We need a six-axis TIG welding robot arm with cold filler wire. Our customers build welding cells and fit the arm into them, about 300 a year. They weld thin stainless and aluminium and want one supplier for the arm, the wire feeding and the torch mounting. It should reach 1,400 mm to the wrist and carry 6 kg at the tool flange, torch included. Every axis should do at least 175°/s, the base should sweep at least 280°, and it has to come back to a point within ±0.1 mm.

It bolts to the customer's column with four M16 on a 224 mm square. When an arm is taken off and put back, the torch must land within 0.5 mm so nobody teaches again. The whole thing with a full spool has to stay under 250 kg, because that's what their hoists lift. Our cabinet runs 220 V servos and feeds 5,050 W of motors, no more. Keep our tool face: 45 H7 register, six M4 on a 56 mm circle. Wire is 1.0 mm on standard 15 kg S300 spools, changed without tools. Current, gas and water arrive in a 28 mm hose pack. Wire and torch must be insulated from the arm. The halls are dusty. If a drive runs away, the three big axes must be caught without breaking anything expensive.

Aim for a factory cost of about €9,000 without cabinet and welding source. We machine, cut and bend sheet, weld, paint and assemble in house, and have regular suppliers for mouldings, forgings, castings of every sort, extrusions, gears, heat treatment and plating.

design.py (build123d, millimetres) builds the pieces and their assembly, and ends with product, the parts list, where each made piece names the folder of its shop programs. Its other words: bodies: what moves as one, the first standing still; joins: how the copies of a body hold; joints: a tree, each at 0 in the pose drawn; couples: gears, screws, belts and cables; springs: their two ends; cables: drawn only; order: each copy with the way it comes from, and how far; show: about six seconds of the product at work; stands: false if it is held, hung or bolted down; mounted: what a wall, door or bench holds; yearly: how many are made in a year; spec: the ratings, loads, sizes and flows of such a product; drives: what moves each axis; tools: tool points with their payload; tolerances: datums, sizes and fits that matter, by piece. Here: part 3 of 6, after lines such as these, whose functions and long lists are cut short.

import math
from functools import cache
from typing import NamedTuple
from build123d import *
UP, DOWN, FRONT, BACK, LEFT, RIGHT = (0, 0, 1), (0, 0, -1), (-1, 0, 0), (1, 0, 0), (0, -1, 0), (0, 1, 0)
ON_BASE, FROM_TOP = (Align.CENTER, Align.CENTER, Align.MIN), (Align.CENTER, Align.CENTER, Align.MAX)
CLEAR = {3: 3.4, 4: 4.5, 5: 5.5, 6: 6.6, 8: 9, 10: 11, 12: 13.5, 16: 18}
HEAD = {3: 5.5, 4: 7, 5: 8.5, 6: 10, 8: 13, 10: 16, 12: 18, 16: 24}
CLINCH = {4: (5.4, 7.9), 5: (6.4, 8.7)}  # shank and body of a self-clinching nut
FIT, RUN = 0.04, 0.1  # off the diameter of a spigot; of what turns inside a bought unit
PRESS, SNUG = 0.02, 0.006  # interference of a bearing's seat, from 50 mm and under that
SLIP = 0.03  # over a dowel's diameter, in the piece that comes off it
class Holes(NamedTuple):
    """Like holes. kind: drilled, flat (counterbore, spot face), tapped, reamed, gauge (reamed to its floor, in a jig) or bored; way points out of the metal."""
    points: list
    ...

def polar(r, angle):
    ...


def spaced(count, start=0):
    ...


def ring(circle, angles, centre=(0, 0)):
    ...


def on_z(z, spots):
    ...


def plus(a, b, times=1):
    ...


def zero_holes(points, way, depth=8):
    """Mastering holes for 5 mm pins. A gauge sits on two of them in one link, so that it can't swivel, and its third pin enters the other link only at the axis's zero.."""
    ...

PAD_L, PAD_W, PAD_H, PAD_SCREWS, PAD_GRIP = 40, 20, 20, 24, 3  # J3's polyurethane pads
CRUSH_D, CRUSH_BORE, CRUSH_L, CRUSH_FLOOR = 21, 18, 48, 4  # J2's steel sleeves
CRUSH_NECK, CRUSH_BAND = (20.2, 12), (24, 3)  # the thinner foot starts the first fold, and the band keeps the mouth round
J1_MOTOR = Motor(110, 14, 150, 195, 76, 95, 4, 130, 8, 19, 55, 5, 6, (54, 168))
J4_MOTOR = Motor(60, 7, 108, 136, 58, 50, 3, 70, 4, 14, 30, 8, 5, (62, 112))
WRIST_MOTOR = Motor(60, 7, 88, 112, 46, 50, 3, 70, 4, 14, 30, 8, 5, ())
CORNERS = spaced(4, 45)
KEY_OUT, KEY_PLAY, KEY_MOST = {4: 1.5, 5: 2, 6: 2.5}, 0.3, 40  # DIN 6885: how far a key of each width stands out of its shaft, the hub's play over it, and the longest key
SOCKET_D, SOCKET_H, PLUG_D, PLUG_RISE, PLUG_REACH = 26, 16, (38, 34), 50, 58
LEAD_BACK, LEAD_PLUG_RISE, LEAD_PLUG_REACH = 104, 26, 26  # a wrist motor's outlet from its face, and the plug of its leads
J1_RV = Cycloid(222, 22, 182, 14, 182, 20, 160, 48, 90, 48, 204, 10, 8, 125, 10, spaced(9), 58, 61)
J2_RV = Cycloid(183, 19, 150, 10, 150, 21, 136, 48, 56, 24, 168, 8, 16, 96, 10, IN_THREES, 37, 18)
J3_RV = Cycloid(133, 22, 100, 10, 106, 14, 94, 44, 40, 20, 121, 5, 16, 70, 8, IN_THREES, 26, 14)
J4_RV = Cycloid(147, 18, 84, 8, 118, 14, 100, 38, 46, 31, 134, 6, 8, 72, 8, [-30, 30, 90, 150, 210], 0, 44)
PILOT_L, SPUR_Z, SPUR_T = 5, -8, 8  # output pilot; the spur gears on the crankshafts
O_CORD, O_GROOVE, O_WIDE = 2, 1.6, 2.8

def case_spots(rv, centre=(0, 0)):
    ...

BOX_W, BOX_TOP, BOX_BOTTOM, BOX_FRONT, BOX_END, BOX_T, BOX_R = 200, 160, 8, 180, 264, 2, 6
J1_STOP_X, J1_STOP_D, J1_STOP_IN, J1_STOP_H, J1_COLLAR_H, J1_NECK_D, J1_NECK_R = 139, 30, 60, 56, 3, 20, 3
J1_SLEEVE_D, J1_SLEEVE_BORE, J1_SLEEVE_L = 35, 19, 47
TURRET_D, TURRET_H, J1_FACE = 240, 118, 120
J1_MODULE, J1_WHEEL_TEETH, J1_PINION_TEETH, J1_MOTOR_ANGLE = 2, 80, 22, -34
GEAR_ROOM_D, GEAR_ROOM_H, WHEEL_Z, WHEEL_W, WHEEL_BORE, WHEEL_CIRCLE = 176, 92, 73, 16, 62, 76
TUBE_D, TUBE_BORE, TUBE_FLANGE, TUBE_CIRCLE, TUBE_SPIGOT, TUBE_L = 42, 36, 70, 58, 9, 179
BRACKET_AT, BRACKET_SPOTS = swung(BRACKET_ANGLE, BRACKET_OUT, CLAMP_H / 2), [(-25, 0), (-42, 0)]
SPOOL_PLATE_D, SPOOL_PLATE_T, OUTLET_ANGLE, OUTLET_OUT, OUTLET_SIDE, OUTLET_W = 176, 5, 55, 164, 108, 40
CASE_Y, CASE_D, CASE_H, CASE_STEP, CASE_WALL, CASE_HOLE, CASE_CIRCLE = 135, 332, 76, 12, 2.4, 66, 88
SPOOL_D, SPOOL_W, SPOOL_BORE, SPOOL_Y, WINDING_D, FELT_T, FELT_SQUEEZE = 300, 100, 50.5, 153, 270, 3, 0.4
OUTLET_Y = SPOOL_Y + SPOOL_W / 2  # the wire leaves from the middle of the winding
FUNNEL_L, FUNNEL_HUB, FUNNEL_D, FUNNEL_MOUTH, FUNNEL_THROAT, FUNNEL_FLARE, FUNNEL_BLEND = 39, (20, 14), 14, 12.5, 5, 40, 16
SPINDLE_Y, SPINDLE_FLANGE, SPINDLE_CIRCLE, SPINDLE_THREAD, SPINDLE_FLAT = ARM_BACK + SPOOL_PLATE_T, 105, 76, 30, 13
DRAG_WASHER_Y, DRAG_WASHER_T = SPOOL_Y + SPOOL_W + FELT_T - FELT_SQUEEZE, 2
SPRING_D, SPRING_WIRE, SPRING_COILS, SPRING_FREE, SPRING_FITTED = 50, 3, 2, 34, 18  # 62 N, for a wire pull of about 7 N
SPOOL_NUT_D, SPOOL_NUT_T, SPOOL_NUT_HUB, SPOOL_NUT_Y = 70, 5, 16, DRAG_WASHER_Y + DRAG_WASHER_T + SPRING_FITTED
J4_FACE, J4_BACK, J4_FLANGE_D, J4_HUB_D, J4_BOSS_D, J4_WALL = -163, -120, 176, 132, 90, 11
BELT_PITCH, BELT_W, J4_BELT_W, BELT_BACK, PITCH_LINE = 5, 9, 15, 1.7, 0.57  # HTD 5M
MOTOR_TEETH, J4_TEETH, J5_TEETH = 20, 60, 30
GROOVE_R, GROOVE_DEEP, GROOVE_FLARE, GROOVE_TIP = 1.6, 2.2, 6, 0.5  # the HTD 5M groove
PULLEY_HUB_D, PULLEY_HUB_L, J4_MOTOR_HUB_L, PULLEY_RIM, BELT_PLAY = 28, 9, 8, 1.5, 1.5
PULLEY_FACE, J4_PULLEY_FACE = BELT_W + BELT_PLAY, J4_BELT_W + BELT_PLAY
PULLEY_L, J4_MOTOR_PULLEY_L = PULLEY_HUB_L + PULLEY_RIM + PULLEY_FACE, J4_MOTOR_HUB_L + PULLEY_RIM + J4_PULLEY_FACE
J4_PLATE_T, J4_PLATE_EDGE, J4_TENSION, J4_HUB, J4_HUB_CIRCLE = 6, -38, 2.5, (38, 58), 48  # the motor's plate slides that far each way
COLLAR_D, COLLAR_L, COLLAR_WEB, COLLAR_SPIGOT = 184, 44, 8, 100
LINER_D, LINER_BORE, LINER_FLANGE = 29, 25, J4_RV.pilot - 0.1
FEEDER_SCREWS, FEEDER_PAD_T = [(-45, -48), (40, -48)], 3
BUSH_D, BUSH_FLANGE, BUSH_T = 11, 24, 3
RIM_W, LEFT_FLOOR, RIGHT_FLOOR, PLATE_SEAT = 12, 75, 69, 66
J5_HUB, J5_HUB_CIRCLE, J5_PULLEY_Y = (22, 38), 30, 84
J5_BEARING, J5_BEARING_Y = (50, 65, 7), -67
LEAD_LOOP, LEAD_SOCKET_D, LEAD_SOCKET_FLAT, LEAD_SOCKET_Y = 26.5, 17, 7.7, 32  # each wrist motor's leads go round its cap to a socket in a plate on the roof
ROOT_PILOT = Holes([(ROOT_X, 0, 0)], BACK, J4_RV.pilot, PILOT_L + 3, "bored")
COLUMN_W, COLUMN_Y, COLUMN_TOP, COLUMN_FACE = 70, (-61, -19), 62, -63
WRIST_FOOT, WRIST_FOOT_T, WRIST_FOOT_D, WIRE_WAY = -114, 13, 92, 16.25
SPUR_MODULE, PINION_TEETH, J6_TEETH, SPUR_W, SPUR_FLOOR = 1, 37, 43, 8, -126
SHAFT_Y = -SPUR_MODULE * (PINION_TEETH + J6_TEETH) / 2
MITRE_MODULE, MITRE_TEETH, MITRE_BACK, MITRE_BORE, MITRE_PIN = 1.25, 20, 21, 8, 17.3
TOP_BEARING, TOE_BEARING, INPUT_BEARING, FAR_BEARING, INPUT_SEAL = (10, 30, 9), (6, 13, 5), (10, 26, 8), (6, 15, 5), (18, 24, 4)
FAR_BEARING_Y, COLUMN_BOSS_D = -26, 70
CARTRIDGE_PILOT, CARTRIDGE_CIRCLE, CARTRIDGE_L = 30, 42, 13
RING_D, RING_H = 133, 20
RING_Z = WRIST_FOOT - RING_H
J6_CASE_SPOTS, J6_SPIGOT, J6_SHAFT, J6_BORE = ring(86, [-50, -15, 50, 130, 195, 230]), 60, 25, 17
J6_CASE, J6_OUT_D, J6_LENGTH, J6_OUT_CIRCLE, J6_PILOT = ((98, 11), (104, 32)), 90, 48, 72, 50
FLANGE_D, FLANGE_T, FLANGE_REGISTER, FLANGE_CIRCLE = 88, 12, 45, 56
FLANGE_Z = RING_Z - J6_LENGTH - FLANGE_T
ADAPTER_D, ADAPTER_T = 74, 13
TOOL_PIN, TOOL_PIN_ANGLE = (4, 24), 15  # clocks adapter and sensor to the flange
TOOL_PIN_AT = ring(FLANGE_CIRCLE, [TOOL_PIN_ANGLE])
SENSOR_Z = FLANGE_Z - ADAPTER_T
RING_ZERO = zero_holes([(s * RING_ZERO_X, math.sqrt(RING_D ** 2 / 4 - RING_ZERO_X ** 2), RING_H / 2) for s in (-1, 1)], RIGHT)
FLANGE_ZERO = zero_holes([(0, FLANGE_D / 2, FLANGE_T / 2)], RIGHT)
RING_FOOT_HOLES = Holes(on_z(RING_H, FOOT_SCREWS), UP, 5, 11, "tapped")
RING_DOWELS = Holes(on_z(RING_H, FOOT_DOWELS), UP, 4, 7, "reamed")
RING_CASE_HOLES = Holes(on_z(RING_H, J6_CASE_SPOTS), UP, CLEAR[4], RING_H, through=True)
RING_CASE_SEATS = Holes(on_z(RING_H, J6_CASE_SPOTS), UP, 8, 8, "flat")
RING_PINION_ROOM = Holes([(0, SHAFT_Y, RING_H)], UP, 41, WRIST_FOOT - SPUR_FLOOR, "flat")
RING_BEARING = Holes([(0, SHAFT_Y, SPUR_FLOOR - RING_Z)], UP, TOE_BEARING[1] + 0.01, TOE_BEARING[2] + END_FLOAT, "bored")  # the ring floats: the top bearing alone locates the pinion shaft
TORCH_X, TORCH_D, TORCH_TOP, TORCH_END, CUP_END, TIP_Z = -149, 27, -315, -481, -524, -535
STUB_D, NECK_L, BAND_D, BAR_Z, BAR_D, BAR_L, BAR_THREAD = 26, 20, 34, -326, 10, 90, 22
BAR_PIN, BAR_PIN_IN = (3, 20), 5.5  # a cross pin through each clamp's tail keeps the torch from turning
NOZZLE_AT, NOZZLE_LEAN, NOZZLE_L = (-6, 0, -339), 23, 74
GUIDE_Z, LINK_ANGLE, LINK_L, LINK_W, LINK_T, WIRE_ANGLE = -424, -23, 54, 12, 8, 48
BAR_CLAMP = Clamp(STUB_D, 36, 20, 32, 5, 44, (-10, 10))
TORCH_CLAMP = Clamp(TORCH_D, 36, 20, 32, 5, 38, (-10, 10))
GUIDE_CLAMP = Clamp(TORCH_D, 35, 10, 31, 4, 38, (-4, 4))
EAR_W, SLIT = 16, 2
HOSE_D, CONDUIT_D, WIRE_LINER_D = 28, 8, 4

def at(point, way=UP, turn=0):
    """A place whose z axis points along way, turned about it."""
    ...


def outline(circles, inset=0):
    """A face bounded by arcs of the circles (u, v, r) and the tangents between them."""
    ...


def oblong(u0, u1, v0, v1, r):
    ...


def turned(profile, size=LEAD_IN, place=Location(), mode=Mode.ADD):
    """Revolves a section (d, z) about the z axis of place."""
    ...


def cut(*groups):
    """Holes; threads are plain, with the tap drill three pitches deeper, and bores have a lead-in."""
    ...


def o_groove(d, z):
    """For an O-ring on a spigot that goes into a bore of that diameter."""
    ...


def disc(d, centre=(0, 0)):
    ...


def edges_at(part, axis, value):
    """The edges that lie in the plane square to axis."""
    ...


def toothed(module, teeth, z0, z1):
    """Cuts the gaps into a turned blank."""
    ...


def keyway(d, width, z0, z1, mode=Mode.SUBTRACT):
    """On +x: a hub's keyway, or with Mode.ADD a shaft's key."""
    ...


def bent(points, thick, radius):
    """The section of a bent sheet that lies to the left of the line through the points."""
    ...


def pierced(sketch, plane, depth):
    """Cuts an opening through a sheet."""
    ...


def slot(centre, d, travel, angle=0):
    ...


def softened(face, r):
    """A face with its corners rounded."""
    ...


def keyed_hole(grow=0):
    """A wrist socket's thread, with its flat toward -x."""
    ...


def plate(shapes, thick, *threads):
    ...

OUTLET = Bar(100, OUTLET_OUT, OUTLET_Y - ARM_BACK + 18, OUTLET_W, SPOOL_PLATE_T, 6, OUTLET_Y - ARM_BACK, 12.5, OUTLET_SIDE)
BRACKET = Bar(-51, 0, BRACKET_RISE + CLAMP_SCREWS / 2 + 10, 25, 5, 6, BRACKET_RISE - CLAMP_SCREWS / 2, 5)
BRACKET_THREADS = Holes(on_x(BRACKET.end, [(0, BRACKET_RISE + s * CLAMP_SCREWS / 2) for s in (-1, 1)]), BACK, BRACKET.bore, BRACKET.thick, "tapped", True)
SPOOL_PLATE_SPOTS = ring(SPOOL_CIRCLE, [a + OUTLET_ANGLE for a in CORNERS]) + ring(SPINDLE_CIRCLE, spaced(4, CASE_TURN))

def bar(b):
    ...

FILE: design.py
def make_harness_bracket():
    """Holds the trunks above the J1 tube, between J1's twist and J2's loop"""
    with BuildPart() as bracket:
        bar(BRACKET)
        cut(BRACKET_THREADS)
        for spot in BRACKET_SPOTS:
            pierced(disc(CLEAR[6], spot), Plane.XY, 10)
    return bracket.part


def spool_plate_outline():
    return outline([(0, 0, SPOOL_PLATE_D / 2), (OUTLET.start, OUTLET.side, OUTLET.width / 2)])


def make_spool_plate():
    """Closes the hub's pocket, carries the spindle and holds the conduit's end on a tangent to the winding"""
    with BuildPart() as spool_plate:
        extrude(spool_plate_outline(), SPOOL_PLATE_T, dir=UP)
        bar(OUTLET)
        for spot in SPOOL_PLATE_SPOTS:
            pierced(disc(CLEAR[6], spot), Plane.XY, 10)
    return spool_plate.part


# ================================================================ spool case
CASE_RIM_Z, CASE_RIDGE, KNOB_HOLE = CASE_H - CASE_WALL, 4, 13
CASE_LINE = [(84, 0), (92, CASE_RIDGE), (114, CASE_RIDGE), (124, CASE_STEP), (CASE_D / 2 - 5, CASE_STEP), (CASE_D / 2 - 1, CASE_RIM_Z), (CASE_D / 2 + 7, CASE_RIM_Z)]
CASE_BEND = 4
CASE_HOLES = Holes(on_z(0, ring(CASE_CIRCLE, CORNERS)), DOWN, CLEAR[6], CASE_WALL, through=True)
CASE_NOTCH_R, CASE_NOTCH = FUNNEL_D / 2 + 2, [(148, -7), (186, -7), (186, 5), (148, 5)]  # open to the rim; the wire funnel passes it aslant
CASE_NOTCH_Z = OUTLET_Y - CASE_Y - CASE_NOTCH_R


def case_shell(hole, *holes):
    with BuildPart() as shell:
        revolve(Plane.XZ * bent([(hole / 2, 0), *CASE_LINE], CASE_WALL, CASE_BEND), Axis.Z)
        cut(*holes)
    return shell.part


def make_spool_case_half():
    with BuildPart() as half:
        add(case_shell(CASE_HOLE, CASE_HOLES))
        extrude(Plane.XY.offset(CASE_NOTCH_Z) * outline([(*p, CASE_NOTCH_R) for p in CASE_NOTCH]), CASE_H, dir=UP, mode=Mode.SUBTRACT)
    return half.part


def make_spool_lid():
    """The knob clamps it to the spindle's end, whatever the spool's width."""
    return case_shell(KNOB_HOLE)


SPINDLE_FLANGE_T, SPINDLE_SEAT, SPINDLE_D = CASE_Y - SPINDLE_Y, SPOOL_Y - SPINDLE_Y, SPOOL_BORE - 0.2
SPINDLE_NECK, SPINDLE_CONE, SPINDLE_L = SPINDLE_SEAT + SPOOL_W - 2, 18, CASE_Y + CASE_H + CASE_RIM_Z - SPINDLE_Y
SPINDLE_SECTION = [(0, 0), (SPINDLE_FLANGE, 0), (SPINDLE_FLANGE, SPINDLE_FLANGE_T), (CASE_HOLE - 1, SPINDLE_FLANGE_T), (CASE_HOLE - 1, SPINDLE_SEAT), (SPINDLE_D, SPINDLE_SEAT),
                   (SPINDLE_D, SPINDLE_NECK - SPINDLE_CONE), (SPINDLE_THREAD, SPINDLE_NECK), (SPINDLE_THREAD, SPINDLE_L), (0, SPINDLE_L)]
SPINDLE_KNOB = Holes([(0, 0, SPINDLE_L)], UP, 12, 22, "tapped")
SPINDLE_PLATE_HOLES = Holes(on_z(0, ring(SPINDLE_CIRCLE, spaced(4))), DOWN, 6, 12.6, "tapped")
SPINDLE_CASE_HOLES = Holes(on_z(SPINDLE_FLANGE_T, ring(CASE_CIRCLE, CORNERS)), UP, 5, 11, "tapped")
SPOOL_NUT_HUB_D = SPRING_D - 2 * SPRING_WIRE - 1
SPOOL_NUT_SECTION = [(SPINDLE_THREAD, -SPOOL_NUT_HUB), (SPOOL_NUT_HUB_D, -SPOOL_NUT_HUB), (SPOOL_NUT_HUB_D, 0), (SPOOL_NUT_D, 0), (SPOOL_NUT_D, SPOOL_NUT_T), (SPINDLE_THREAD, SPOOL_NUT_T)]


def lathe_piece(section, *holes):
    with BuildPart() as piece:
        turned(section)
        cut(*holes)
    return piece.part


def blended_piece(section, blend, *holes):
    """blend is a corner (d, z) of the section and its radius."""
    (d, z), r = blend
    with BuildPart() as piece:
        turned(section)
        fillet([e for e in edges_at(piece, "Z", z) if abs(e.radius - d / 2) < 1e-3], r)
        cut(*holes)
    return piece.part


def make_spool_spindle():
    """Its cone lifts the spool onto the seat, and its flat holds the drag washer"""
    with BuildPart() as spindle:
        turned(SPINDLE_SECTION)
        with Locations((SPINDLE_FLAT, 0, SPINDLE_NECK)):
            Box(SPINDLE_THREAD, SPINDLE_THREAD, SPINDLE_L, align=(Align.MIN, Align.CENTER, Align.MIN), mode=Mode.SUBTRACT)
        cut(SPINDLE_KNOB, SPINDLE_PLATE_HOLES, SPINDLE_CASE_HOLES)
    return spindle.part


def make_spool_nut():
    """Sets the spring, and so the spool's drag; its hub guides the spring and stops the spool when the arm swings"""
    return lathe_piece(SPOOL_NUT_SECTION)


FUNNEL_CONE_Z = FUNNEL_L - (FUNNEL_MOUTH - FUNNEL_THROAT) / 2 / math.tan(math.radians(FUNNEL_FLARE))
FUNNEL_SECTION = [(FUNNEL_THROAT, 0), (FUNNEL_HUB[0], 0), FUNNEL_HUB, (FUNNEL_D, FUNNEL_HUB[1]), (FUNNEL_D, FUNNEL_L), (FUNNEL_MOUTH, FUNNEL_L), (FUNNEL_THROAT, round(FUNNEL_CONE_Z, 3))]
FUNNEL_ROUND, FUNNEL_THREAD = (FUNNEL_SECTION[-1], FUNNEL_BLEND), Holes([(0, 0, 0)], DOWN, 12, 11, "tapped")


def make_wire_funnel():
    """The conduit fitting's nut. It reaches through the case's wall, and its hard, flared mouth takes the wire from anywhere on a full or an empty spool"""
    return blended_piece(FUNNEL_SECTION, FUNNEL_ROUND, FUNNEL_THREAD)


FELT_D = (SPINDLE_THREAD + 1, 78)


def make_felt_washer():
    return ring_piece(*FELT_D, FELT_T)


def drag_washer_shapes():
    hole = disc(SPINDLE_THREAD + 0.4) & outline(oblong(-SPINDLE_THREAD, SPINDLE_FLAT + 0.2, -SPINDLE_THREAD, SPINDLE_THREAD, 1))
    return [disc(FELT_D[1]), softened(hole, 1)]


def make_drag_washer():
    """Keyed to the spindle's flat, so that the spool's drag never reaches spring and nut"""
    return plate(drag_washer_shapes(), DRAG_WASHER_T)


def make_drag_spring():
    return ring_piece(SPRING_D - 2 * SPRING_WIRE, SPRING_D, SPRING_FITTED)


# ================================================================ stops of J1 and J2
STOP_SHANK = J1_STOP_D + 1.5 * PRESS
STOP_SECTION = [(0, -J1_STOP_IN), (STOP_SHANK - 1, -J1_STOP_IN), (STOP_SHANK, 2 - J1_STOP_IN), (STOP_SHANK, 0), (J1_SLEEVE_D - 1, 0), (J1_SLEEVE_D - 1, J1_COLLAR_H), (J1_NECK_D, J1_COLLAR_H), (J1_NECK_D, J1_STOP_H), (0, J1_STOP_H)]
STOP_BLEND = ((J1_NECK_D, J1_COLLAR_H), J1_NECK_R)
CRUSH_SECTION = [(0, 0), (CRUSH_NECK[0], 0), CRUSH_NECK, (CRUSH_D, CRUSH_NECK[1] + 2), (CRUSH_D, CRUSH_L - CRUSH_BAND[1]), (CRUSH_BAND[0], CRUSH_L - CRUSH_BAND[1]), (CRUSH_BAND[0], CRUSH_L),
                 (CRUSH_BORE, CRUSH_L), (CRUSH_BORE, CRUSH_FLOOR), (0, CRUSH_FLOOR)]
CRUSH_HOLE = Holes([(0, 0, 0)], DOWN, CLEAR[6], CRUSH_FLOOR, through=True)


def make_j1_stop_pin():
    """Holds the drive's peak torque. A hit at full speed, 430 J, bends its soft neck at 26 to 39 kN, which the base bears; the pin is then replaced."""
    return blended_piece(STOP_SECTION, STOP_BLEND)


@cache
def make_crush_sleeve():
    """Holds the drive's peak torque and the arm's weight, 13 kN. A hit at full speed folds it over 29 mm, at 18 kN on average and 30 at most: 520 J. It is then replaced. Too weak as drawn: the arm's motion and fall bring 440 J, the motor's rotor 110 and a drive that pushes on up to 260, 810 J in all."""
    return lathe_piece(CRUSH_SECTION, CRUSH_HOLE)


# ================================================================ J1 gears and tube
# Both gears are cut from quenched and tempered bar and hobbed last, so no quench bends them; their flanks carry 380 MPa at the rated torque and 625 at the peak, of 760 allowed.
TUBE_SECTION = [(TUBE_BORE, -5), (TUBE_FLANGE, -5), (TUBE_FLANGE, 0), (J1_RV.bore - FIT, 0), (J1_RV.bore - FIT, TUBE_SPIGOT), (TUBE_D, TUBE_SPIGOT), (TUBE_D, TUBE_L), (TUBE_BORE, TUBE_L)]
TUBE_HOLES = Holes(on_z(-5, ring(TUBE_CIRCLE, CORNERS)), DOWN, CLEAR[4], 5, through=True)
WHEEL_D, PINION_D = J1_MODULE * (J1_WHEEL_TEETH + 2), J1_MODULE * (J1_PINION_TEETH + 2)
WHEEL_WEB, PINION_W, PINION_L, PINION_HUB = 9, WHEEL_W + 4, J1_FACE - J1_MOTOR.shoulder - WHEEL_Z + 2, 34
WHEEL_SECTION = [(WHEEL_BORE, 0), (WHEEL_D, 0), (WHEEL_D, WHEEL_W), (WHEEL_D - 28, WHEEL_W), (WHEEL_D - 28, WHEEL_WEB), (WHEEL_BORE, WHEEL_WEB)]
WHEEL_HOLES = Holes(on_z(WHEEL_WEB, ring(WHEEL_CIRCLE, spaced(6))), UP, CLEAR[5], WHEEL_WEB, through=True)
PINION_SECTION = [(J1_MOTOR.shaft, 0), (PINION_D, 0), (PINION_D, PINION_W), (PINION_HUB, PINION_W), (PINION_HUB, PINION_L), (J1_MOTOR.shaft, PINION_L)]
PINION_SET = Holes([(PINION_HUB / 2, 0, PINION_L - 12)], BACK, 5, 6, "tapped", True)


def make_j1_cable_tube():
    with BuildPart() as tube:
        turned(TUBE_SECTION)
        o_groove(J1_RV.bore, TUBE_SPIGOT / 2)
        cut(TUBE_HOLES)
    return tube.part


def make_j1_wheel():
    with BuildPart() as wheel:
        turned(WHEEL_SECTION)
        toothed(J1_MODULE, J1_WHEEL_TEETH, 0, WHEEL_W)
        cut(WHEEL_HOLES)
    return wheel.part


def make_j1_pinion():
    with BuildPart() as pinion:
        turned(PINION_SECTION)
        toothed(J1_MODULE, J1_PINION_TEETH, 0, PINION_W)
        keyway(J1_MOTOR.shaft, J1_MOTOR.key, 0, PINION_L)
        cut(PINION_SET)
    return pinion.part


# ================================================================ J4 collar and tube
COLLAR_SECTION = [(J4_RV.spigot, -4), (COLLAR_SPIGOT - FIT, -4), (COLLAR_SPIGOT - FIT, 0), (COLLAR_D, 0), (COLLAR_D, COLLAR_L), (J4_RV.flange + 7, COLLAR_L), (J4_RV.flange + 7, COLLAR_WEB), (J4_RV.spigot, COLLAR_WEB)]
COLLAR_HOLES = Holes(on_z(COLLAR_WEB, case_spots(J4_RV)), UP, CLEAR[6], COLLAR_WEB, through=True)
COLLAR_SIGHT = Holes([(-COLLAR_D / 2, 0, COLLAR_L - 8)], FRONT, 6, (COLLAR_D - J4_RV.flange - 7) / 2, "tapped", True)  # to look for grease from the reducer's seal; plugged
COLLAR_ZERO = zero_holes([(COLLAR_D / 2, 0, z) for z in (COLLAR_WEB, COLLAR_L - 8)], BACK)
LINER_L = COLLAR_WEB + J4_RV.length + PILOT_L + J4_BACK + J4_PLATE_T - J4_FACE + 3
LINER_SECTION = [(LINER_BORE, PILOT_L - ROOT_PILOT.depth), (LINER_FLANGE, PILOT_L - ROOT_PILOT.depth), (LINER_FLANGE, 0), (LINER_D, 0), (LINER_D, LINER_L), (LINER_BORE, LINER_L)]


def make_j4_collar():
    return lathe_piece(COLLAR_SECTION, COLLAR_HOLES, COLLAR_SIGHT, COLLAR_ZERO)


def make_j4_cable_tube():
    """Keeps cables and conduit off the fast input shaft"""
    return lathe_piece(LINER_SECTION)


# ================================================================ pulleys, HTD 5M
# Each belt runs between a rim on one pulley and a rim on the other side of the other.
def pulley_d(teeth):
    return round(teeth * BELT_PITCH / math.pi - 2 * PITCH_LINE, 2)


def groove_side(teeth):
    """One side of the groove on +x: where it leaves the tips' circle, the tip rounding's centre, the flank's two ends, and the bottom's centre."""
    tip, flare = pulley_d(teeth) / 2, math.radians(GROOVE_FLARE)
    bottom, normal = (tip - GROOVE_DEEP + GROOVE_R, 0), polar(1, 90 + GROOVE_FLARE)
    angle = GROOVE_FLARE + math.degrees(math.asin((GROOVE_R + GROOVE_TIP - bottom[0] * math.sin(flare)) / (tip - GROOVE_TIP)))
    corner = polar(tip - GROOVE_TIP, angle)
    return polar(tip, angle), corner, plus(corner, normal, -GROOVE_TIP), plus(bottom, normal, GROOVE_R), bottom


def grooved(teeth, z0, z1):
    mouth, _, high, low, bottom = groove_side(teeth)
    over = plus(mouth, mouth, 0.02)
    other = lambda p: (p[0], -p[1])
    groove = Face(Wire([Edge.make_line(over, mouth), Edge.make_tangent_arc(high, plus(high, low, -1), mouth), Edge.make_line(high, low), Edge.make_three_point_arc(low, (bottom[0] - GROOVE_R, 0), other(low)), Edge.make_line(other(low), other(high)),
                        Edge.make_tangent_arc(other(high), other(plus(high, low, -1)), other(mouth)), Edge.make_line(other(mouth), other(over)), Edge.make_line(other(over), over)]))
    extrude([groove.moved(Location((0, 0, z0), a)) for a in spaced(teeth)], z1 - z0, dir=UP, mode=Mode.SUBTRACT)


PULLEY_D = pulley_d(MOTOR_TEETH)


def small_section(hub, length):
    return [(J4_MOTOR.shaft, 0), (PULLEY_HUB_D, 0), (PULLEY_HUB_D, hub), (PULLEY_D + 5, hub), (PULLEY_D + 5, hub + PULLEY_RIM), (PULLEY_D, hub + PULLEY_RIM), (PULLEY_D, length), (J4_MOTOR.shaft, length)]


def pulley_set(hub):
    return Holes([(PULLEY_HUB_D / 2, 0, hub / 2)], BACK, 4, 5, "tapped", True)


J4_PULLEY_D, J5_PULLEY_D, J4_PULLEY_L, J5_PULLEY_L, PULLEY_WEB = pulley_d(J4_TEETH), pulley_d(J5_TEETH), J4_PULLEY_FACE + PULLEY_RIM + 0.5, PULLEY_FACE + PULLEY_RIM, 8
J4_PULLEY_SECTION = [(J4_HUB[0], 0), (J4_PULLEY_D + 5, 0), (J4_PULLEY_D + 5, PULLEY_RIM), (J4_PULLEY_D, PULLEY_RIM), (J4_PULLEY_D, J4_PULLEY_L), (80, J4_PULLEY_L), (80, PULLEY_WEB), (J4_HUB[0], PULLEY_WEB)]
J5_PULLEY_SECTION = [(J5_HUB[0], 0), (J5_PULLEY_D, 0), (J5_PULLEY_D, PULLEY_FACE), (J5_PULLEY_D + 5, PULLEY_FACE), (J5_PULLEY_D + 5, J5_PULLEY_L), (37, J5_PULLEY_L), (37, PULLEY_WEB), (J5_HUB[0], PULLEY_WEB)]
GUIDE_T, GUIDE_BOSS, GUIDE_SINK = 1.2, 3.5, 9

BELT_GUIDE_SECTION = [(CLEAR[4], -GUIDE_BOSS), (WRIST_MOTOR.shaft - 0.1, -GUIDE_BOSS), (WRIST_MOTOR.shaft - 0.1, 0), (PULLEY_D + 5, 0), (PULLEY_D + 5, GUIDE_T), (GUIDE_SINK, GUIDE_T), (CLEAR[4], GUIDE_T - (GUIDE_SINK - CLEAR[4]) / 2)]
J4_PULLEY_HOLES = Holes(on_z(PULLEY_WEB, ring(J4_HUB_CIRCLE, CORNERS)), UP, CLEAR[4], PULLEY_WEB, through=True)
J5_PULLEY_HOLES = Holes(on_z(PULLEY_WEB, ring(J5_HUB_CIRCLE, CORNERS)), UP, CLEAR[3], PULLEY_WEB, through=True)


def keyed_pulley(hub, length):
    with BuildPart() as pulley:
        turned(small_section(hub, length))
        grooved(MOTOR_TEETH, hub + PULLEY_RIM, length)
        keyway(J4_MOTOR.shaft, J4_MOTOR.key, 0, length)
        cut(pulley_set(hub))
    return pulley.part


@cache
def make_small_pulley():
    return keyed_pulley(PULLEY_HUB_L, PULLEY_L)


def make_j4_motor_pulley():
    return keyed_pulley(J4_MOTOR_HUB_L, J4_MOTOR_PULLEY_L)


def driven_pulley(section, teeth, z0, z1, holes):
    with BuildPart() as pulley:
        turned(section)
        grooved(teeth, z0, z1)
        cut(holes)
    return pulley.part


def make_j4_pulley():
    return driven_pulley(J4_PULLEY_SECTION, J4_TEETH, PULLEY_RIM, J4_PULLEY_L, J4_PULLEY_HOLES)


def make_j5_pulley():
    return driven_pulley(J5_PULLEY_SECTION, J5_TEETH, 0, PULLEY_FACE, J5_PULLEY_HOLES)


def make_belt_guide():
    """The outer rim of the J6 belt's driven pulley; it comes off to change the belt."""
    return lathe_piece(BELT_GUIDE_SECTION)


# ================================================================ J6 drive inside the wrist
# Cartridge and input shaft count z outward from the column's face.
# The shaft runs through its mitre gear to a second bearing in the column's far wall, so the belt's pull is shared over 41 mm.
APEX = COLUMN_FACE - SHAFT_Y
INPUT_BEARING_Z, FAR_BEARING_Z = APEX + MITRE_BACK, COLUMN_FACE - FAR_BEARING_Y - FAR_BEARING[2]
JOURNAL_END, PULLEY_SEAT = INPUT_BEARING_Z + INPUT_BEARING[2], PLATE_SEAT + WRIST_MOTOR.shoulder + COLUMN_FACE
INPUT_SEAL_Z = JOURNAL_END + 0.5 + INPUT_SEAL[2]
INPUT_JOURNAL, FAR_JOURNAL, TOP_JOURNAL, TOE_JOURNAL = (size[0] + SNUG for size in (INPUT_BEARING, FAR_BEARING, TOP_BEARING, TOE_BEARING))
J5_JOURNAL, INPUT_SEAT, CARTRIDGE_PILOT_L = J5_BEARING[0] + PRESS, INPUT_BEARING[1] - SNUG, 3
CARTRIDGE_SECTION = [(INPUT_SEAT, -CARTRIDGE_PILOT_L), (CARTRIDGE_PILOT - FIT, -CARTRIDGE_PILOT_L), (CARTRIDGE_PILOT - FIT, 0), (J5_JOURNAL, 0), (J5_JOURNAL, LEFT_FLOOR + COLUMN_FACE - 1), (J5_BEARING[0] + 4, LEFT_FLOOR + COLUMN_FACE - 1),
                     (J5_BEARING[0] + 4, CARTRIDGE_L), (31, CARTRIDGE_L), (31, INPUT_SEAL_Z), (INPUT_SEAL[1], INPUT_SEAL_Z), (INPUT_SEAL[1], JOURNAL_END), (INPUT_SEAT, JOURNAL_END)]
CARTRIDGE_SEATS = Holes(on_z(CARTRIDGE_L, ring(CARTRIDGE_CIRCLE, CORNERS)), UP, 6, 3.5, "flat")
CARTRIDGE_HOLES = Holes(CARTRIDGE_SEATS.points, UP, CLEAR[3], CARTRIDGE_L, through=True)
MITRE_TOE, INPUT_END = 9.5, PULLEY_SEAT + PULLEY_L - GUIDE_BOSS - 0.5
INPUT_SECTION = [(0, FAR_BEARING_Z), (FAR_JOURNAL, FAR_BEARING_Z), (FAR_JOURNAL, FAR_BEARING_Z + FAR_BEARING[2]), (MITRE_BORE - 0.02, FAR_BEARING_Z + FAR_BEARING[2]), (MITRE_BORE - 0.02, INPUT_BEARING_Z), (INPUT_JOURNAL, INPUT_BEARING_Z),
                 (INPUT_JOURNAL, JOURNAL_END), (12.5, JOURNAL_END), (12.5, JOURNAL_END + 0.6), (INPUT_SEAL[0], JOURNAL_END + 0.6), (INPUT_SEAL[0], PULLEY_SEAT), (WRIST_MOTOR.shaft - FIT, PULLEY_SEAT), (WRIST_MOTOR.shaft - FIT, INPUT_END), (0, INPUT_END)]
INPUT_THREAD = Holes([(0, 0, INPUT_END)], UP, 4, 9, "tapped")
PIN_D, PIN_L, KEY_L = 2.5, 18, 14
INPUT_PIN = Holes([(0, MITRE_BORE / 2, APEX + MITRE_PIN)], RIGHT, PIN_D, MITRE_BORE, "reamed", True)
KEY_SEAT = Plane((WRIST_MOTOR.shaft / 2 + KEY_OUT[WRIST_MOTOR.key] - WRIST_MOTOR.key, 0, PULLEY_SEAT + 1 + KEY_L / 2), x_dir=UP, z_dir=BACK)

# The pinion shaft counts z from the wrist centre.
SPUR_Z0, TOE_Z, TOP_BEARING_Z = SPUR_FLOOR + 1, SPUR_FLOOR - TOE_BEARING[2], -MITRE_BACK - TOP_BEARING[2]
SPUR_D, J6_WHEEL_D = SPUR_MODULE * (PINION_TEETH + 2), SPUR_MODULE * (J6_TEETH + 2)
PINION_SHAFT_SECTION = [(0, TOE_Z), (TOE_JOURNAL, TOE_Z), (TOE_JOURNAL, SPUR_FLOOR), (7.8, SPUR_FLOOR), (7.8, SPUR_Z0), (SPUR_D, SPUR_Z0), (SPUR_D, SPUR_Z0 + SPUR_W), (15, SPUR_Z0 + SPUR_W), (15, TOP_BEARING_Z),
                        (TOP_JOURNAL, TOP_BEARING_Z), (TOP_JOURNAL, -MITRE_BACK), (MITRE_BORE - 0.02, -MITRE_BACK), (MITRE_BORE - 0.02, -MITRE_TOE), (0, -MITRE_TOE)]
SHAFT_PIN = Holes([(0, MITRE_BORE / 2, -MITRE_PIN)], RIGHT, PIN_D, MITRE_BORE, "reamed", True)
J6_WHEEL_SECTION, J6_KEY = [(J6_SHAFT, 0), (J6_WHEEL_D, 0), (J6_WHEEL_D, SPUR_W), (J6_SHAFT, SPUR_W)], 4


def key_outline():
    return slot((0, 0), WRIST_MOTOR.key, (KEY_L - WRIST_MOTOR.key) / 2)


def make_bevel_cartridge():
    return lathe_piece(CARTRIDGE_SECTION, CARTRIDGE_SEATS, CARTRIDGE_HOLES)


def make_j6_input_shaft():
    """The land under the seal's lip is hardened, and plunge-ground with the two journals."""
    with BuildPart() as shaft:
        turned(INPUT_SECTION)
        extrude(KEY_SEAT * key_outline(), WRIST_MOTOR.key, dir=BACK, mode=Mode.SUBTRACT)
        cut(INPUT_PIN, INPUT_THREAD)
    return shaft.part


def make_j6_pinion_shaft():
    with BuildPart() as shaft:
        turned(PINION_SHAFT_SECTION)
        toothed(SPUR_MODULE, PINION_TEETH, SPUR_Z0, SPUR_Z0 + SPUR_W)
        cut(SHAFT_PIN)
    return shaft.part


def make_j6_wheel():
    with BuildPart() as wheel:
        turned(J6_WHEEL_SECTION)
        toothed(SPUR_MODULE, J6_TEETH, 0, SPUR_W)
        keyway(J6_SHAFT, J6_KEY, 0, SPUR_W)
    return wheel.part


# ================================================================ gear case, flange and adapter
RING_FLOOR = SPUR_FLOOR - RING_Z
RING_SECTION = [(J6_SPIGOT, 0), (RING_D - 3, 0), (RING_D, 1.5), (RING_D, RING_H - 1.5), (RING_D - 3, RING_H), (J6_WHEEL_D + 4, RING_H), (J6_WHEEL_D + 4, RING_FLOOR), (34, RING_FLOOR), (34, 3.5), (J6_SPIGOT, 3.5)]
FLANGE_BORE, SENSOR_PILOT, NOTCH_W, NOTCH_DEEP = 20, 40, 10, 8
GUARD_D, GUARD_BORE, GUARD_FLANGE, GUARD_SINK = J6_BORE - 1, 13, 26, 2
FLANGE_TOP = FLANGE_T + 3
GUARD_L = WRIST_FOOT + 30 - FLANGE_Z - FLANGE_TOP + GUARD_SINK
GUARD_SECTION = [(GUARD_BORE, 0), (GUARD_FLANGE - 0.1, 0), (GUARD_FLANGE - 0.1, GUARD_SINK + 0.4), (GUARD_D, GUARD_SINK + 0.4), (GUARD_D, GUARD_L), (GUARD_BORE, GUARD_L)]
FLANGE_SECTION = [(FLANGE_REGISTER, 0), (FLANGE_D, 0), (FLANGE_D, FLANGE_T), (J6_PILOT - FIT, FLANGE_T), (J6_PILOT - FIT, FLANGE_TOP), (GUARD_FLANGE, FLANGE_TOP), (GUARD_FLANGE, FLANGE_TOP - GUARD_SINK),
                  (FLANGE_BORE, FLANGE_TOP - GUARD_SINK), (FLANGE_BORE, 5), (FLANGE_REGISTER, 5)]
FLANGE_HOLES = Holes(on_z(NOTCH_DEEP, ring(J6_OUT_CIRCLE, spaced(6))), DOWN, CLEAR[5], FLANGE_T - NOTCH_DEEP, through=True)
TOOL_SPOTS = ring(FLANGE_CIRCLE, spaced(6, 30))
FLANGE_THREADS = Holes(on_z(0, TOOL_SPOTS), DOWN, 4, FLANGE_T, "tapped", True)
TOOL_PIN_OUT = (TOOL_PIN[1] - ADAPTER_T) / 2
FLANGE_PIN = Holes(on_z(0, TOOL_PIN_AT), DOWN, TOOL_PIN[0] + SLIP, TOOL_PIN_OUT + 1.5, "reamed")
ADAPTER_SECTION = [(SENSOR_PILOT, 0), (ADAPTER_D, 0), (ADAPTER_D, ADAPTER_T), (FLANGE_REGISTER - FIT, ADAPTER_T), (FLANGE_REGISTER - FIT, ADAPTER_T + 4), (FLANGE_BORE, ADAPTER_T + 4), (FLANGE_BORE, 3.5), (SENSOR_PILOT, 3.5)]
ADAPTER_HOLES = Holes(on_z(0, TOOL_SPOTS), DOWN, CLEAR[4], ADAPTER_T, through=True)
ADAPTER_PIN = Holes(on_z(0, TOOL_PIN_AT), DOWN, TOOL_PIN[0], ADAPTER_T, "reamed", True)


def make_j6_gear_case():
    return lathe_piece(RING_SECTION, RING_PINION_ROOM, RING_BEARING, RING_FOOT_HOLES, RING_DOWELS, RING_CASE_SEATS, RING_CASE_HOLES, RING_ZERO)


def make_j6_cable_tube():
    """Keeps conduit and lead off the fast wave generator."""
    return lathe_piece(GUARD_SECTION)


def make_tool_flange():
    with BuildPart() as flange:
        turned(FLANGE_SECTION)
        for a in spaced(6):
            extrude(slot(polar(J6_OUT_CIRCLE / 2 + NOTCH_W / 2, a), NOTCH_W, NOTCH_W / 2, a), NOTCH_DEEP, dir=UP, mode=Mode.SUBTRACT)
        cut(FLANGE_HOLES, FLANGE_THREADS, FLANGE_PIN, FLANGE_ZERO)
    return flange.part


def make_sensor_adapter():
    return lathe_piece(ADAPTER_SECTION, ADAPTER_HOLES, ADAPTER_PIN)


# ================================================================ torch holder and wire guide
def clamp_outline(c):
    with BuildSketch() as plan:
        Circle(c.outside / 2)
        Rectangle(c.ear, EAR_W, align=(Align.MIN, Align.CENTER))
        with Locations((0, c.tail_y[0])):
            Rectangle(c.tail, c.tail_y[1] - c.tail_y[0], align=(Align.MAX, Align.MIN))
        fillet([v for v in plan.vertices() if abs(math.hypot(v.X, v.Y) - c.outside / 2) < 1e-6 and abs(v.Y) > 1], 4.5)
        fillet([v for v in plan.vertices() if min(abs(v.X - c.ear), abs(v.X + c.tail)) < 1e-6], 2)
    return plan.face()


def clamp_holes(c):
    """The pinch screw's clearance and thread, then the tail's thread and its cross pin's hole."""
    x = c.ear - c.screw - 1.5
    tail = [Holes([(-c.tail, 0, 0)], FRONT, BAR_D, 14, "tapped"), Holes([(BAR_PIN_IN - c.tail, c.tail_y[0], 0)], LEFT, BAR_PIN[0], BAR_PIN[1], "reamed", True)]
    if c is GUIDE_CLAMP:
        tail = [Holes([(6 - c.tail, c.tail_y[0], 0)], LEFT, 4, c.tail_y[1] - c.tail_y[0], "tapped", True)]
    return Holes([(x, -EAR_W / 2, 0)], LEFT, CLEAR[c.screw], (EAR_W - SLIT) / 2, through=True), Holes([(x, SLIT / 2, 0)], LEFT, c.screw, (EAR_W - SLIT) / 2, "tapped", True), *tail


def clamp(c):
    with BuildPart() as collar:
        extrude(Plane.XY.offset(-c.height / 2) * clamp_outline(c), c.height, dir=UP)
        cut(Holes([(0, 0, c.height / 2)], UP, c.bore, c.height, "bored", True), *clamp_holes(c))
        Box(c.ear, SLIT, c.height, align=(Align.MIN, Align.CENTER, Align.CENTER), mode=Mode.SUBTRACT)
    return collar.part


def make_bar_clamp():
    return clamp(BAR_CLAMP)


def make_torch_clamp():
    return clamp(TORCH_CLAMP)


def make_guide_clamp():
    return clamp(GUIDE_CLAMP)


BAR_IN = (BAR_L + TORCH_X + TORCH_CLAMP.tail + BAR_CLAMP.tail) / 2  # how far the bar is screwed into each clamp
BAR_SECTION = [(0, 0), (BAR_D, 0), (BAR_D, BAR_L), (0, BAR_L)]
BAR_PIN_HOLES = Holes([(BAR_D / 2, 0, z) for z in (BAR_IN - BAR_PIN_IN, BAR_L - BAR_IN + BAR_PIN_IN)], BACK, BAR_PIN[0], BAR_D, "reamed", True)
SWIVEL_D, SWIVEL_L, SWIVEL_WAY = 12, 12, 4  # the last is the liner's distance from the link
SWIVEL_SHANK, SWIVEL_STUD, SWIVEL_THREAD = 5, LINK_T + 5, 9
LINK_PIVOT_HOLE = Holes([(0, 0, LINK_T / 2)], UP, CLEAR[4], LINK_T, through=True)
LINK_EYE = Holes([(LINK_L, 0, LINK_T / 2)], UP, CLEAR[SWIVEL_SHANK], LINK_T, through=True)
SWIVEL_SECTION = [(0, -SWIVEL_STUD), (SWIVEL_SHANK - 1, -SWIVEL_STUD), (SWIVEL_SHANK, 0.5 - SWIVEL_STUD), (SWIVEL_SHANK, 0), (SWIVEL_D, 0), (SWIVEL_D, SWIVEL_L), (0, SWIVEL_L)]
SWIVEL_HOLE = Holes([(SWIVEL_D / 2, 0, SWIVEL_WAY)], BACK, WIRE_LINER_D + 0.1, SWIVEL_D, through=True)
SWIVEL_SET = Holes([(0, 0, SWIVEL_L)], UP, 3, SWIVEL_L - SWIVEL_WAY - 1.5, "tapped", True)
NOZZLE_THREAD, NOZZLE_BORE, NOZZLE_ENTRY = 9, WIRE_LINER_D + 0.2, (6.2, 8)  # the wider entry gives the liner room for its bend
NOZZLE_SECTION = [(NOZZLE_ENTRY[0], -NOZZLE_THREAD), (10, -NOZZLE_THREAD), (10, 0), (13, 0), (13, 9.5), (16, 11), (16, 30.8), (18, 32), (18, 58), (14, 62), (11, 62), (11, NOZZLE_L - 3), (8, NOZZLE_L), (NOZZLE_BORE, NOZZLE_L),
                  (NOZZLE_BORE, NOZZLE_ENTRY[1] + 0.4), NOZZLE_ENTRY]
NOZZLE_SET = Holes([(8, 0, 19)], BACK, 4, 6.5, "tapped", True)  # clamps the liner
THUMB_L, THUMB_HEAD = 10, (12, 4)

# The insulator counts z from the wrist centre. Its end is a cone, square to the nozzle.
SENSOR_L, SENSOR_SEAT, INSULATOR_IN = 73, 12, 16
NECK_Z = SENSOR_Z - SENSOR_L - NECK_L
NOZZLE_WAY, CONE = (-math.sin(math.radians(NOZZLE_LEAN)), 0, -math.cos(math.radians(NOZZLE_LEAN))), math.tan(math.radians(NOZZLE_LEAN))
STUB_END, BAND_Z = NOZZLE_AT[2] + NOZZLE_AT[0] * CONE, BAR_Z + BAR_CLAMP.height / 2
INSULATOR_SECTION = [(0, STUB_END), (STUB_D, STUB_END + STUB_D / 2 * CONE), (STUB_D, BAND_Z), (BAND_D, BAND_Z), (BAND_D, NECK_Z), (STUB_D - FIT, NECK_Z), (STUB_D - FIT, NECK_Z + INSULATOR_IN), (0, NECK_Z + INSULATOR_IN)]
INSULATOR_WAY = Holes([(0, 0, NECK_Z + INSULATOR_IN)], UP, CONDUIT_D + 0.2, NECK_Z + INSULATOR_IN - BAR_Z)
INSULATOR_THREAD = Holes([NOZZLE_AT], NOZZLE_WAY, 10, NOZZLE_THREAD + 2, "tapped")
INSULATOR_DIMPLES = [Holes([plus((0, 0, NECK_Z + INSULATOR_IN / 2), way, STUB_D / 2)], way, 5.2, 2, "flat") for way in (RIGHT, BACK)]


def make_neck_insulator():
    """Parts torch holder, nozzle and filler wire electrically from the sensor and the robot."""
    return lathe_piece(INSULATOR_SECTION, INSULATOR_WAY, INSULATOR_THREAD, *INSULATOR_DIMPLES)


def make_torch_bar():
    return lathe_piece(BAR_SECTION, BAR_PIN_HOLES)


def make_guide_eye():
    """Turns in the link's end to aim the liner; its nut locks it."""
    return lathe_piece(SWIVEL_SECTION, SWIVEL_HOLE, SWIVEL_SET)


def link_outline():
    return slot((LINK_L / 2, 0), LINK_W, LINK_L / 2)


def make_guide_link():
    with BuildPart() as link:
        extrude(Plane.XY.offset(-LINK_T / 2) * link_outline(), LINK_T, dir=UP)
        cut(LINK_PIVOT_HOLE, LINK_EYE)
    return link.part


def make_wire_nozzle():
    return lathe_piece(NOZZLE_SECTION, NOZZLE_SET)


# ================================================================ standard parts
def plain(section):
    with BuildPart() as piece:
        turned(section, 0)
    return piece.part


@cache
def ring_piece(bore, outside, height):
    return plain([(bore, 0), (outside, 0), (outside, height), (bore, height)])


@cache
def make_screw(standard, d, length):
    key = {3: 2.5, 4: 3, 5: 4, 6: 5, 8: 6, 10: 8, 16: 14}[d]
    shank = [(0, -length), (0.8 * d, -length), (d, 0.1 * d - length), (d, 0)]
    if standard == "ISO10642":
        shank[-1] = (d, -0.62 * d)
    head = {"ISO10642": [(2.24 * d, 0), (0, 0)], "ISO4762": [(HEAD[d], 0), (HEAD[d], 0.9 * d), (HEAD[d] - 0.17 * d, d), (0, d)],
            "ISO7380": [(1.9 * d, 0), (1.9 * d, 0.08 * d), (1.72 * d, 0.22 * d), (0.78 * d, 0.55 * d), (0, 0.55 * d)], "ISO4026": [(0, 0)], "ISO4017": [(0, 0)]}[standard]
    with BuildPart() as screw:
        turned(shank + head, 0)
        with BuildSketch(Plane.XY.offset(head[-1][1])):
            RegularPolygon({"ISO4762": key, "ISO7380": d / 2 + 0.5, "ISO10642": d / 2 + 0.5, "ISO4026": d / 2, "ISO4017": HEAD[d]}[standard] / 2, 6, major_radius=False)
        if standard == "ISO4017":
            extrude(amount=0.66 * d)
        else:
            extrude(amount=-d * (0.55 if standard == "ISO4762" else 0.33), mode=Mode.SUBTRACT)
    return screw.part


def make_thumb_screw():
    d, (head, height) = NOZZLE_SET.d, THUMB_HEAD
    with BuildPart() as screw:
        turned([(0, -THUMB_L), (0.8 * d, -THUMB_L), (d, 0.1 * d - THUMB_L), (d, 0), (head, 0), (head, height), (0, height)])
        with PolarLocations(head / 2 + 0.2, 18):
            Cylinder(0.6, height, align=ON_BASE, mode=Mode.SUBTRACT)
    return screw.part


@cache
def make_thin_nut(d):
    with BuildPart() as nut:
        with BuildSketch():
            RegularPolygon(HEAD[d] / 2, 6, major_radius=False)
            Circle(d / 2, mode=Mode.SUBTRACT)
        extrude(amount=d / 2)
    return nut.part


@cache
def make_clinch_nut(d):
    """z = 0 is the sheet's far face; its body lies behind it."""
    shank, body = CLINCH[d]
    return plain([(d, -0.9), (shank, -0.9), (shank, 0), (body, 0), (body, 2), (d, 2)])


@cache
def make_rod(d, z0, z1):
    """A dowel pin or a threaded rod."""
    return plain([(0, z0), (0.8 * d, z0), (d, z0 + 0.1 * d), (d, z1 - 0.1 * d), (0.8 * d, z1), (0, z1)])


@cache
def make_spring_pin(size, length):
    """Its slot is left off"""
    d, bore = size + 0.06, 0.6 * size
    return plain([(bore, 0), (d - 0.4, 0), (d, 0.5), (d, length - 0.5), (d - 0.4, length), (bore, length)])


def make_key():
    with BuildPart() as key:
        extrude(key_outline(), WRIST_MOTOR.key, dir=UP)
    return key.part


def race(size):
    return round(size[0] + 0.32 * (size[1] - size[0]), 1)


@cache
def make_inner_ring(size):
    return ring_piece(size[0], race(size), size[2])


@cache
def make_outer_ring(size):
    return ring_piece(race(size) + RUN, size[1], size[2])


def make_lip_seal(size):
    """As sold: its jacket is larger than the seat and its lip smaller than the shaft. The open side, +z, faces the grease."""
    shaft, seat, width = size
    jacket, step = seat + 0.2, width / 7
    return plain([(shaft + step, 0), (jacket, 0), (jacket, width), (seat - 3 * step, width), (seat - 3 * step, 2 * step), (shaft + 4 * step, 2 * step), (shaft + 4 * step, width - step), (shaft + 1.5 * step, width - step), (shaft - 0.4, width - 2.5 * step)])


O_RINGS = {"J1": J1_RV.spigot - 2 * O_CORD, "J2": J2_RV.spigot - 2 * O_CORD, "J3": J3_RV.spigot - 2 * O_CORD, "J4": J4_RV.spigot - 2 * O_CORD, "J1 tube": J1_RV.bore - 2 * O_CORD, "J2 pilot": J2_RV.pilot, "J3 pilot": J3_RV.pilot}


def make_o_ring(name):
    with BuildPart() as seal:
        Torus((O_RINGS[name] + O_CORD) / 2, O_CORD / 2)
    return seal.part


@cache
def make_grease_nipple():
    with BuildPart() as nipple:
        turned([(0, -6), (8, -6), (8, 0), (8, 3), (4.5, 3), (4.5, 5), (6.5, 6.5), (6.5, 7.5), (4, 9), (0, 9)], 0)
        with BuildSketch():
            RegularPolygon(5, 6, major_radius=False)
        extrude(amount=3)
    return nipple.part


@cache
def make_stop_pad():
    """Polyurethane on a steel foot; its length lies along x."""
    with BuildPart() as pad:
        Box(PAD_L, PAD_W, PAD_H, align=ON_BASE)
        chamfer(edges_at(pad, "Z", PAD_H), 1)
        spots = on_z(PAD_H, [(s * PAD_SCREWS / 2, 0) for s in (-1, 1)])
        cut(Holes(spots, UP, CLEAR[5], PAD_H), Holes(spots, UP, 9.5, PAD_H - PAD_GRIP))
    return pad.part


@cache
def make_insulating_bush():
    """z = 0 lies on the feeder's foot."""
    bore, reach = 8.2, FEEDER_FOOT + FEEDER_PAD_T - 1
    return plain([(bore, -reach), (BUSH_D, -reach), (BUSH_D, 0), (BUSH_FLANGE, 0), (BUSH_FLANGE, BUSH_T), (bore, BUSH_T)])


@cache
def make_grommet(bore, hole, wall=10):
    return plain([(bore, -wall - 2), (hole + 2, -wall - 2), (hole + 2, -wall), (hole, -wall), (hole, 0), (hole + 3, 0), (hole + 2, 1.5), (bore, 1.5)])


def make_tube_bushing():
    """Caps the J1 tube, so that the harness sweeps over a soft edge"""
    return plain([(TUBE_BORE, 0), (TUBE_D - 1.2, 0), (TUBE_D - 1.2, -5), (TUBE_D + 6, -5), (TUBE_D + 6, 2), (TUBE_D + 2, 4), (TUBE_BORE + 4, 4), (TUBE_BORE, 2)])


@cache
def make_blanking_plug(d):
    return plain([(0, -6), (d - 0.6, -6), (d + 0.4, -5), (d + 0.4, 0), (d + 3, 0), (d + 2, 1.2), (0, 1.2)])


def make_belt(teeth, centres, width):
    """Only its back, lying on the tips of both pulleys' teeth; its own teeth are left off"""
    circles = [(0, 0, PULLEY_D / 2), (centres, 0, pulley_d(teeth) / 2)]
    with BuildPart() as belt:
        extrude(Plane.XY.offset(-width / 2) * (outline(circles, -BELT_BACK) - outline(circles)), width, dir=UP)
    return belt.part


@cache
def make_mitre_gear():
    """Stock straight mitre gear; the origin is the cone's apex."""
    m, r = MITRE_MODULE, MITRE_MODULE * MITRE_TEETH / 2
    step, toe = math.sqrt(0.5), 0.68
    heel = Plane((r, 0, -r), x_dir=(step, 0, step), z_dir=(-step, 0, step))
    flank = [(-1.25 * m, 0.38 * m), (-0.6 * m, 0.62 * m), (0, 0.83 * m), (0.5 * m, 1.04 * m), (1.2 * m, 1.42 * m)]
    spots = [heel.from_local_coords((u, v)) for u, v in flank + [(u, -v) for u, v in flank[::-1]]]
    gap = Solid.make_loft([Wire.make_polygon([p * f for p in spots]) for f in (1.1, 0.55)], ruled=True)
    tip, root = (2 * (r + m * step), m * step - r), (2 * (r - 2.2 * m * step), -2.2 * m * step - r)
    with BuildPart() as gear:
        turned([(MITRE_BORE, -MITRE_BACK), (12.5, -MITRE_BACK), (12.5, 0.5 - MITRE_BACK), (PIN_L, 0.5 - MITRE_BACK), (PIN_L, root[1]), root, tip, (tip[0] * toe, tip[1] * toe), (root[0] * toe + 0.6, -MITRE_TOE), (MITRE_BORE, -MITRE_TOE)], 0)
        add([gap.rotate(Axis.Z, a) for a in spaced(MITRE_TEETH)], mode=Mode.SUBTRACT)
        cut(Holes([(0, PIN_L / 2, -MITRE_PIN)], RIGHT, PIN_D, PIN_L, through=True))
    return gear.part


# ================================================================ servo motors; z = 0 is the flange's face, the sockets lie toward +y
def rotor_section(m, gap=0):
    """From the shoulder back: front journal, magnets, brake disc, rear journal and encoder disc. With gap, the room for them."""
    journal, core, run = m.shaft + 5, 0.52 * m.frame, RUN * bool(gap)
    z = [-m.flange - 4, -0.62 * m.body, -0.74 * m.body, -0.8 * m.body, -m.body, -m.body - 8, -m.body - 11]
    return [(0, z[6] - gap), (0.6 * m.cap + 2 * gap, z[6] - gap), (0.6 * m.cap + 2 * gap, z[5] + gap), (12 + run, z[5] + gap), (12 + run, z[4]), (journal + run, z[4] + run), (journal + run, z[3] - gap), (0.62 * m.frame + 2 * gap, z[3] - gap),
            (0.62 * m.frame + 2 * gap, z[2] + gap), (journal + 2 * gap, z[2] + gap), (journal + 2 * gap, z[1] - gap), (core + 2 * gap, z[1] - gap), (core + 2 * gap, z[0] + run), (journal + run, z[0] + run), (journal + run, m.shoulder)]


def shaft_thread(m):
    return Holes([(0, 0, m.shaft_l)], UP, 5, 13, "tapped")


@cache
def make_rotor(m):
    with BuildPart() as rotor:
        turned(rotor_section(m) + [(m.shaft - FIT, m.shoulder), (m.shaft - FIT, m.shaft_l - 0.5), (m.shaft - 1, m.shaft_l), (0, m.shaft_l)], 0)
        keyway(m.shaft, m.key, m.shoulder + 1, min(m.shaft_l - 2, m.shoulder + 1 + KEY_MOST), Mode.ADD)
        cut(shaft_thread(m))
    return rotor.part


def sockets(m):
    """The places of a motor's power and encoder sockets."""
    return [at((0, m.frame / 2 + 4 if back < m.body or m.frame < 100 else m.cap / 2 + 8, -back), RIGHT) for back in m.sockets]


@cache
def make_stator(m):
    half, inner = m.frame / 2, m.circle / math.sqrt(8) - HEAD[m.screw] / 2 - 1
    with BuildPart() as stator:
        with BuildSketch():
            Rectangle(m.frame, m.frame)
            Circle(m.circle / 2 + 1.3 * m.screw, mode=Mode.INTERSECT)
            with Locations(*ring(m.circle, CORNERS)):
                Circle(CLEAR[m.screw] / 2, mode=Mode.SUBTRACT)
        extrude(amount=-m.flange)
        Cylinder((m.pilot - FIT) / 2, m.boss, align=ON_BASE)
        # front shield, stator stack, brake housing and rear shield, with channels for the screws
        for z0, z1, less in ((m.flange, 0.2 * m.body, 1), (0.2 * m.body, 0.66 * m.body, 2.5), (0.66 * m.body, 0.9 * m.body, 1), (0.9 * m.body, m.body, 2)):
            with BuildSketch(Plane.XY.offset(-z0)) as frame:
                Rectangle(m.frame - less, m.frame - less)
                chamfer(frame.vertices(), half - inner - 1)
                with Locations(*ring(m.circle + 2, CORNERS)):
                    Circle(HEAD[m.screw] / 2 + 2, mode=Mode.SUBTRACT)
            extrude(amount=z0 - z1)
        if m.cap > 0.9 * m.frame:
            with BuildSketch(Plane.XY.offset(-m.body)) as cap:
                Rectangle(m.cap, m.cap)
                chamfer(cap.vertices(), m.cap / 2 - inner + 1)
                with Locations(*ring(m.circle + 2, CORNERS)):
                    Circle(HEAD[m.screw] / 2 + 2, mode=Mode.SUBTRACT)
            extrude(amount=m.body - m.length)
            chamfer(edges_at(stator, "Z", -m.length), 1.5)
        else:
            turned([(0, 1 - m.length), (m.cap - 18, 1 - m.length), (m.cap - 16, -m.length), (m.cap - 6, -m.length), (m.cap, 3 - m.length), (m.cap, -m.body - 12), (m.cap + 8, -m.body), (0, -m.body)], 0)
        if m.frame > 100:
            for a in spaced(8, 22.5):  # ribs of the rear shield
                with Locations(Rot(0, 0, a)):
                    add(Solid.extrude(Face(Wire.make_polygon([(m.cap / 2 - 2, -1.5, -m.body), (half - 4, -1.5, -m.body), (m.cap / 2 - 2, -1.5, -m.body - 22)])), (0, 3, 0)))
            with BuildSketch(Plane.XY.offset(-m.body)), PolarLocations(half, 4, 32):  # heads of the tie screws
                Circle(HEAD[5] / 2)
                RegularPolygon(2, 6, major_radius=False, mode=Mode.SUBTRACT)
            extrude(amount=-3)
            with Locations(*sockets(m)):
                Box(SOCKET_D + 8, SOCKET_D + 8, 16, align=FROM_TOP)
                Cylinder(SOCKET_D / 2, SOCKET_H, align=ON_BASE)
        elif m.sockets:
            with Locations(*sockets(m)):
                Box(22, 18, 20)
        else:
            with Locations((0, m.cap / 2, -LEAD_BACK)):  # the leads' outlet
                Box(12, 2 * half - m.cap, 12)
        turned(rotor_section(m, 0.5) + [(0, m.shoulder)], 0, mode=Mode.SUBTRACT)
    return stator.part


@cache
def make_motor_plug(d):
    """Round elbow plug with coupling nut and cable clamp; it leaves toward +x."""
    rise, reach = PLUG_RISE, PLUG_REACH
    with BuildPart() as plug:
        turned([(SOCKET_D, 1), (d, 1), (d, 20), (d - 6, 21), (d - 6, 26), (d - 2, 27), (d - 2, 33), (d - 5, 34), (d - 5, rise), (0, rise), (0, SOCKET_H), (SOCKET_D, SOCKET_H)])
        with Locations((0, 0, rise)):
            Sphere(d / 2 - 2)
        turned([(0, 0), (d - 5, 0), (d - 5, 0.4 * reach), (d - 1, 0.42 * reach), (d - 1, 0.62 * reach), (d - 8, 0.66 * reach), (d - 10, reach), (0, reach)], 0, at((0, 0, rise), BACK))
        with Locations((0.85 * reach, 0, rise)):
            Box(9, d, 0.45 * d)
    return plug.part


LEAD_SOCKET_THREAD, LEAD_SOCKET_COLLAR, LEAD_SOCKET_REAR, SOCKET_NUT = (5, 11), (21, 3), 10, (21, 3)  # from the plate's top; the plug takes this part of the thread


@cache
def make_lead_socket():
    """On the end of a wrist motor's leads; it is put through the plate from below, and z = 0 is the plate's top."""
    collar, height = LEAD_SOCKET_COLLAR
    with BuildPart() as socket:
        turned([(0, -LEAD_SOCKET_REAR), (LEAD_SOCKET_D - 2, -LEAD_SOCKET_REAR), (LEAD_SOCKET_D - 2, -BOX_T - height), (collar, -BOX_T - height), (collar, -BOX_T), (0, -BOX_T)], 0)
        extrude(Plane.XY.offset(-BOX_T) * keyed_hole(), BOX_T + LEAD_SOCKET_THREAD[1], dir=UP)
    return socket.part
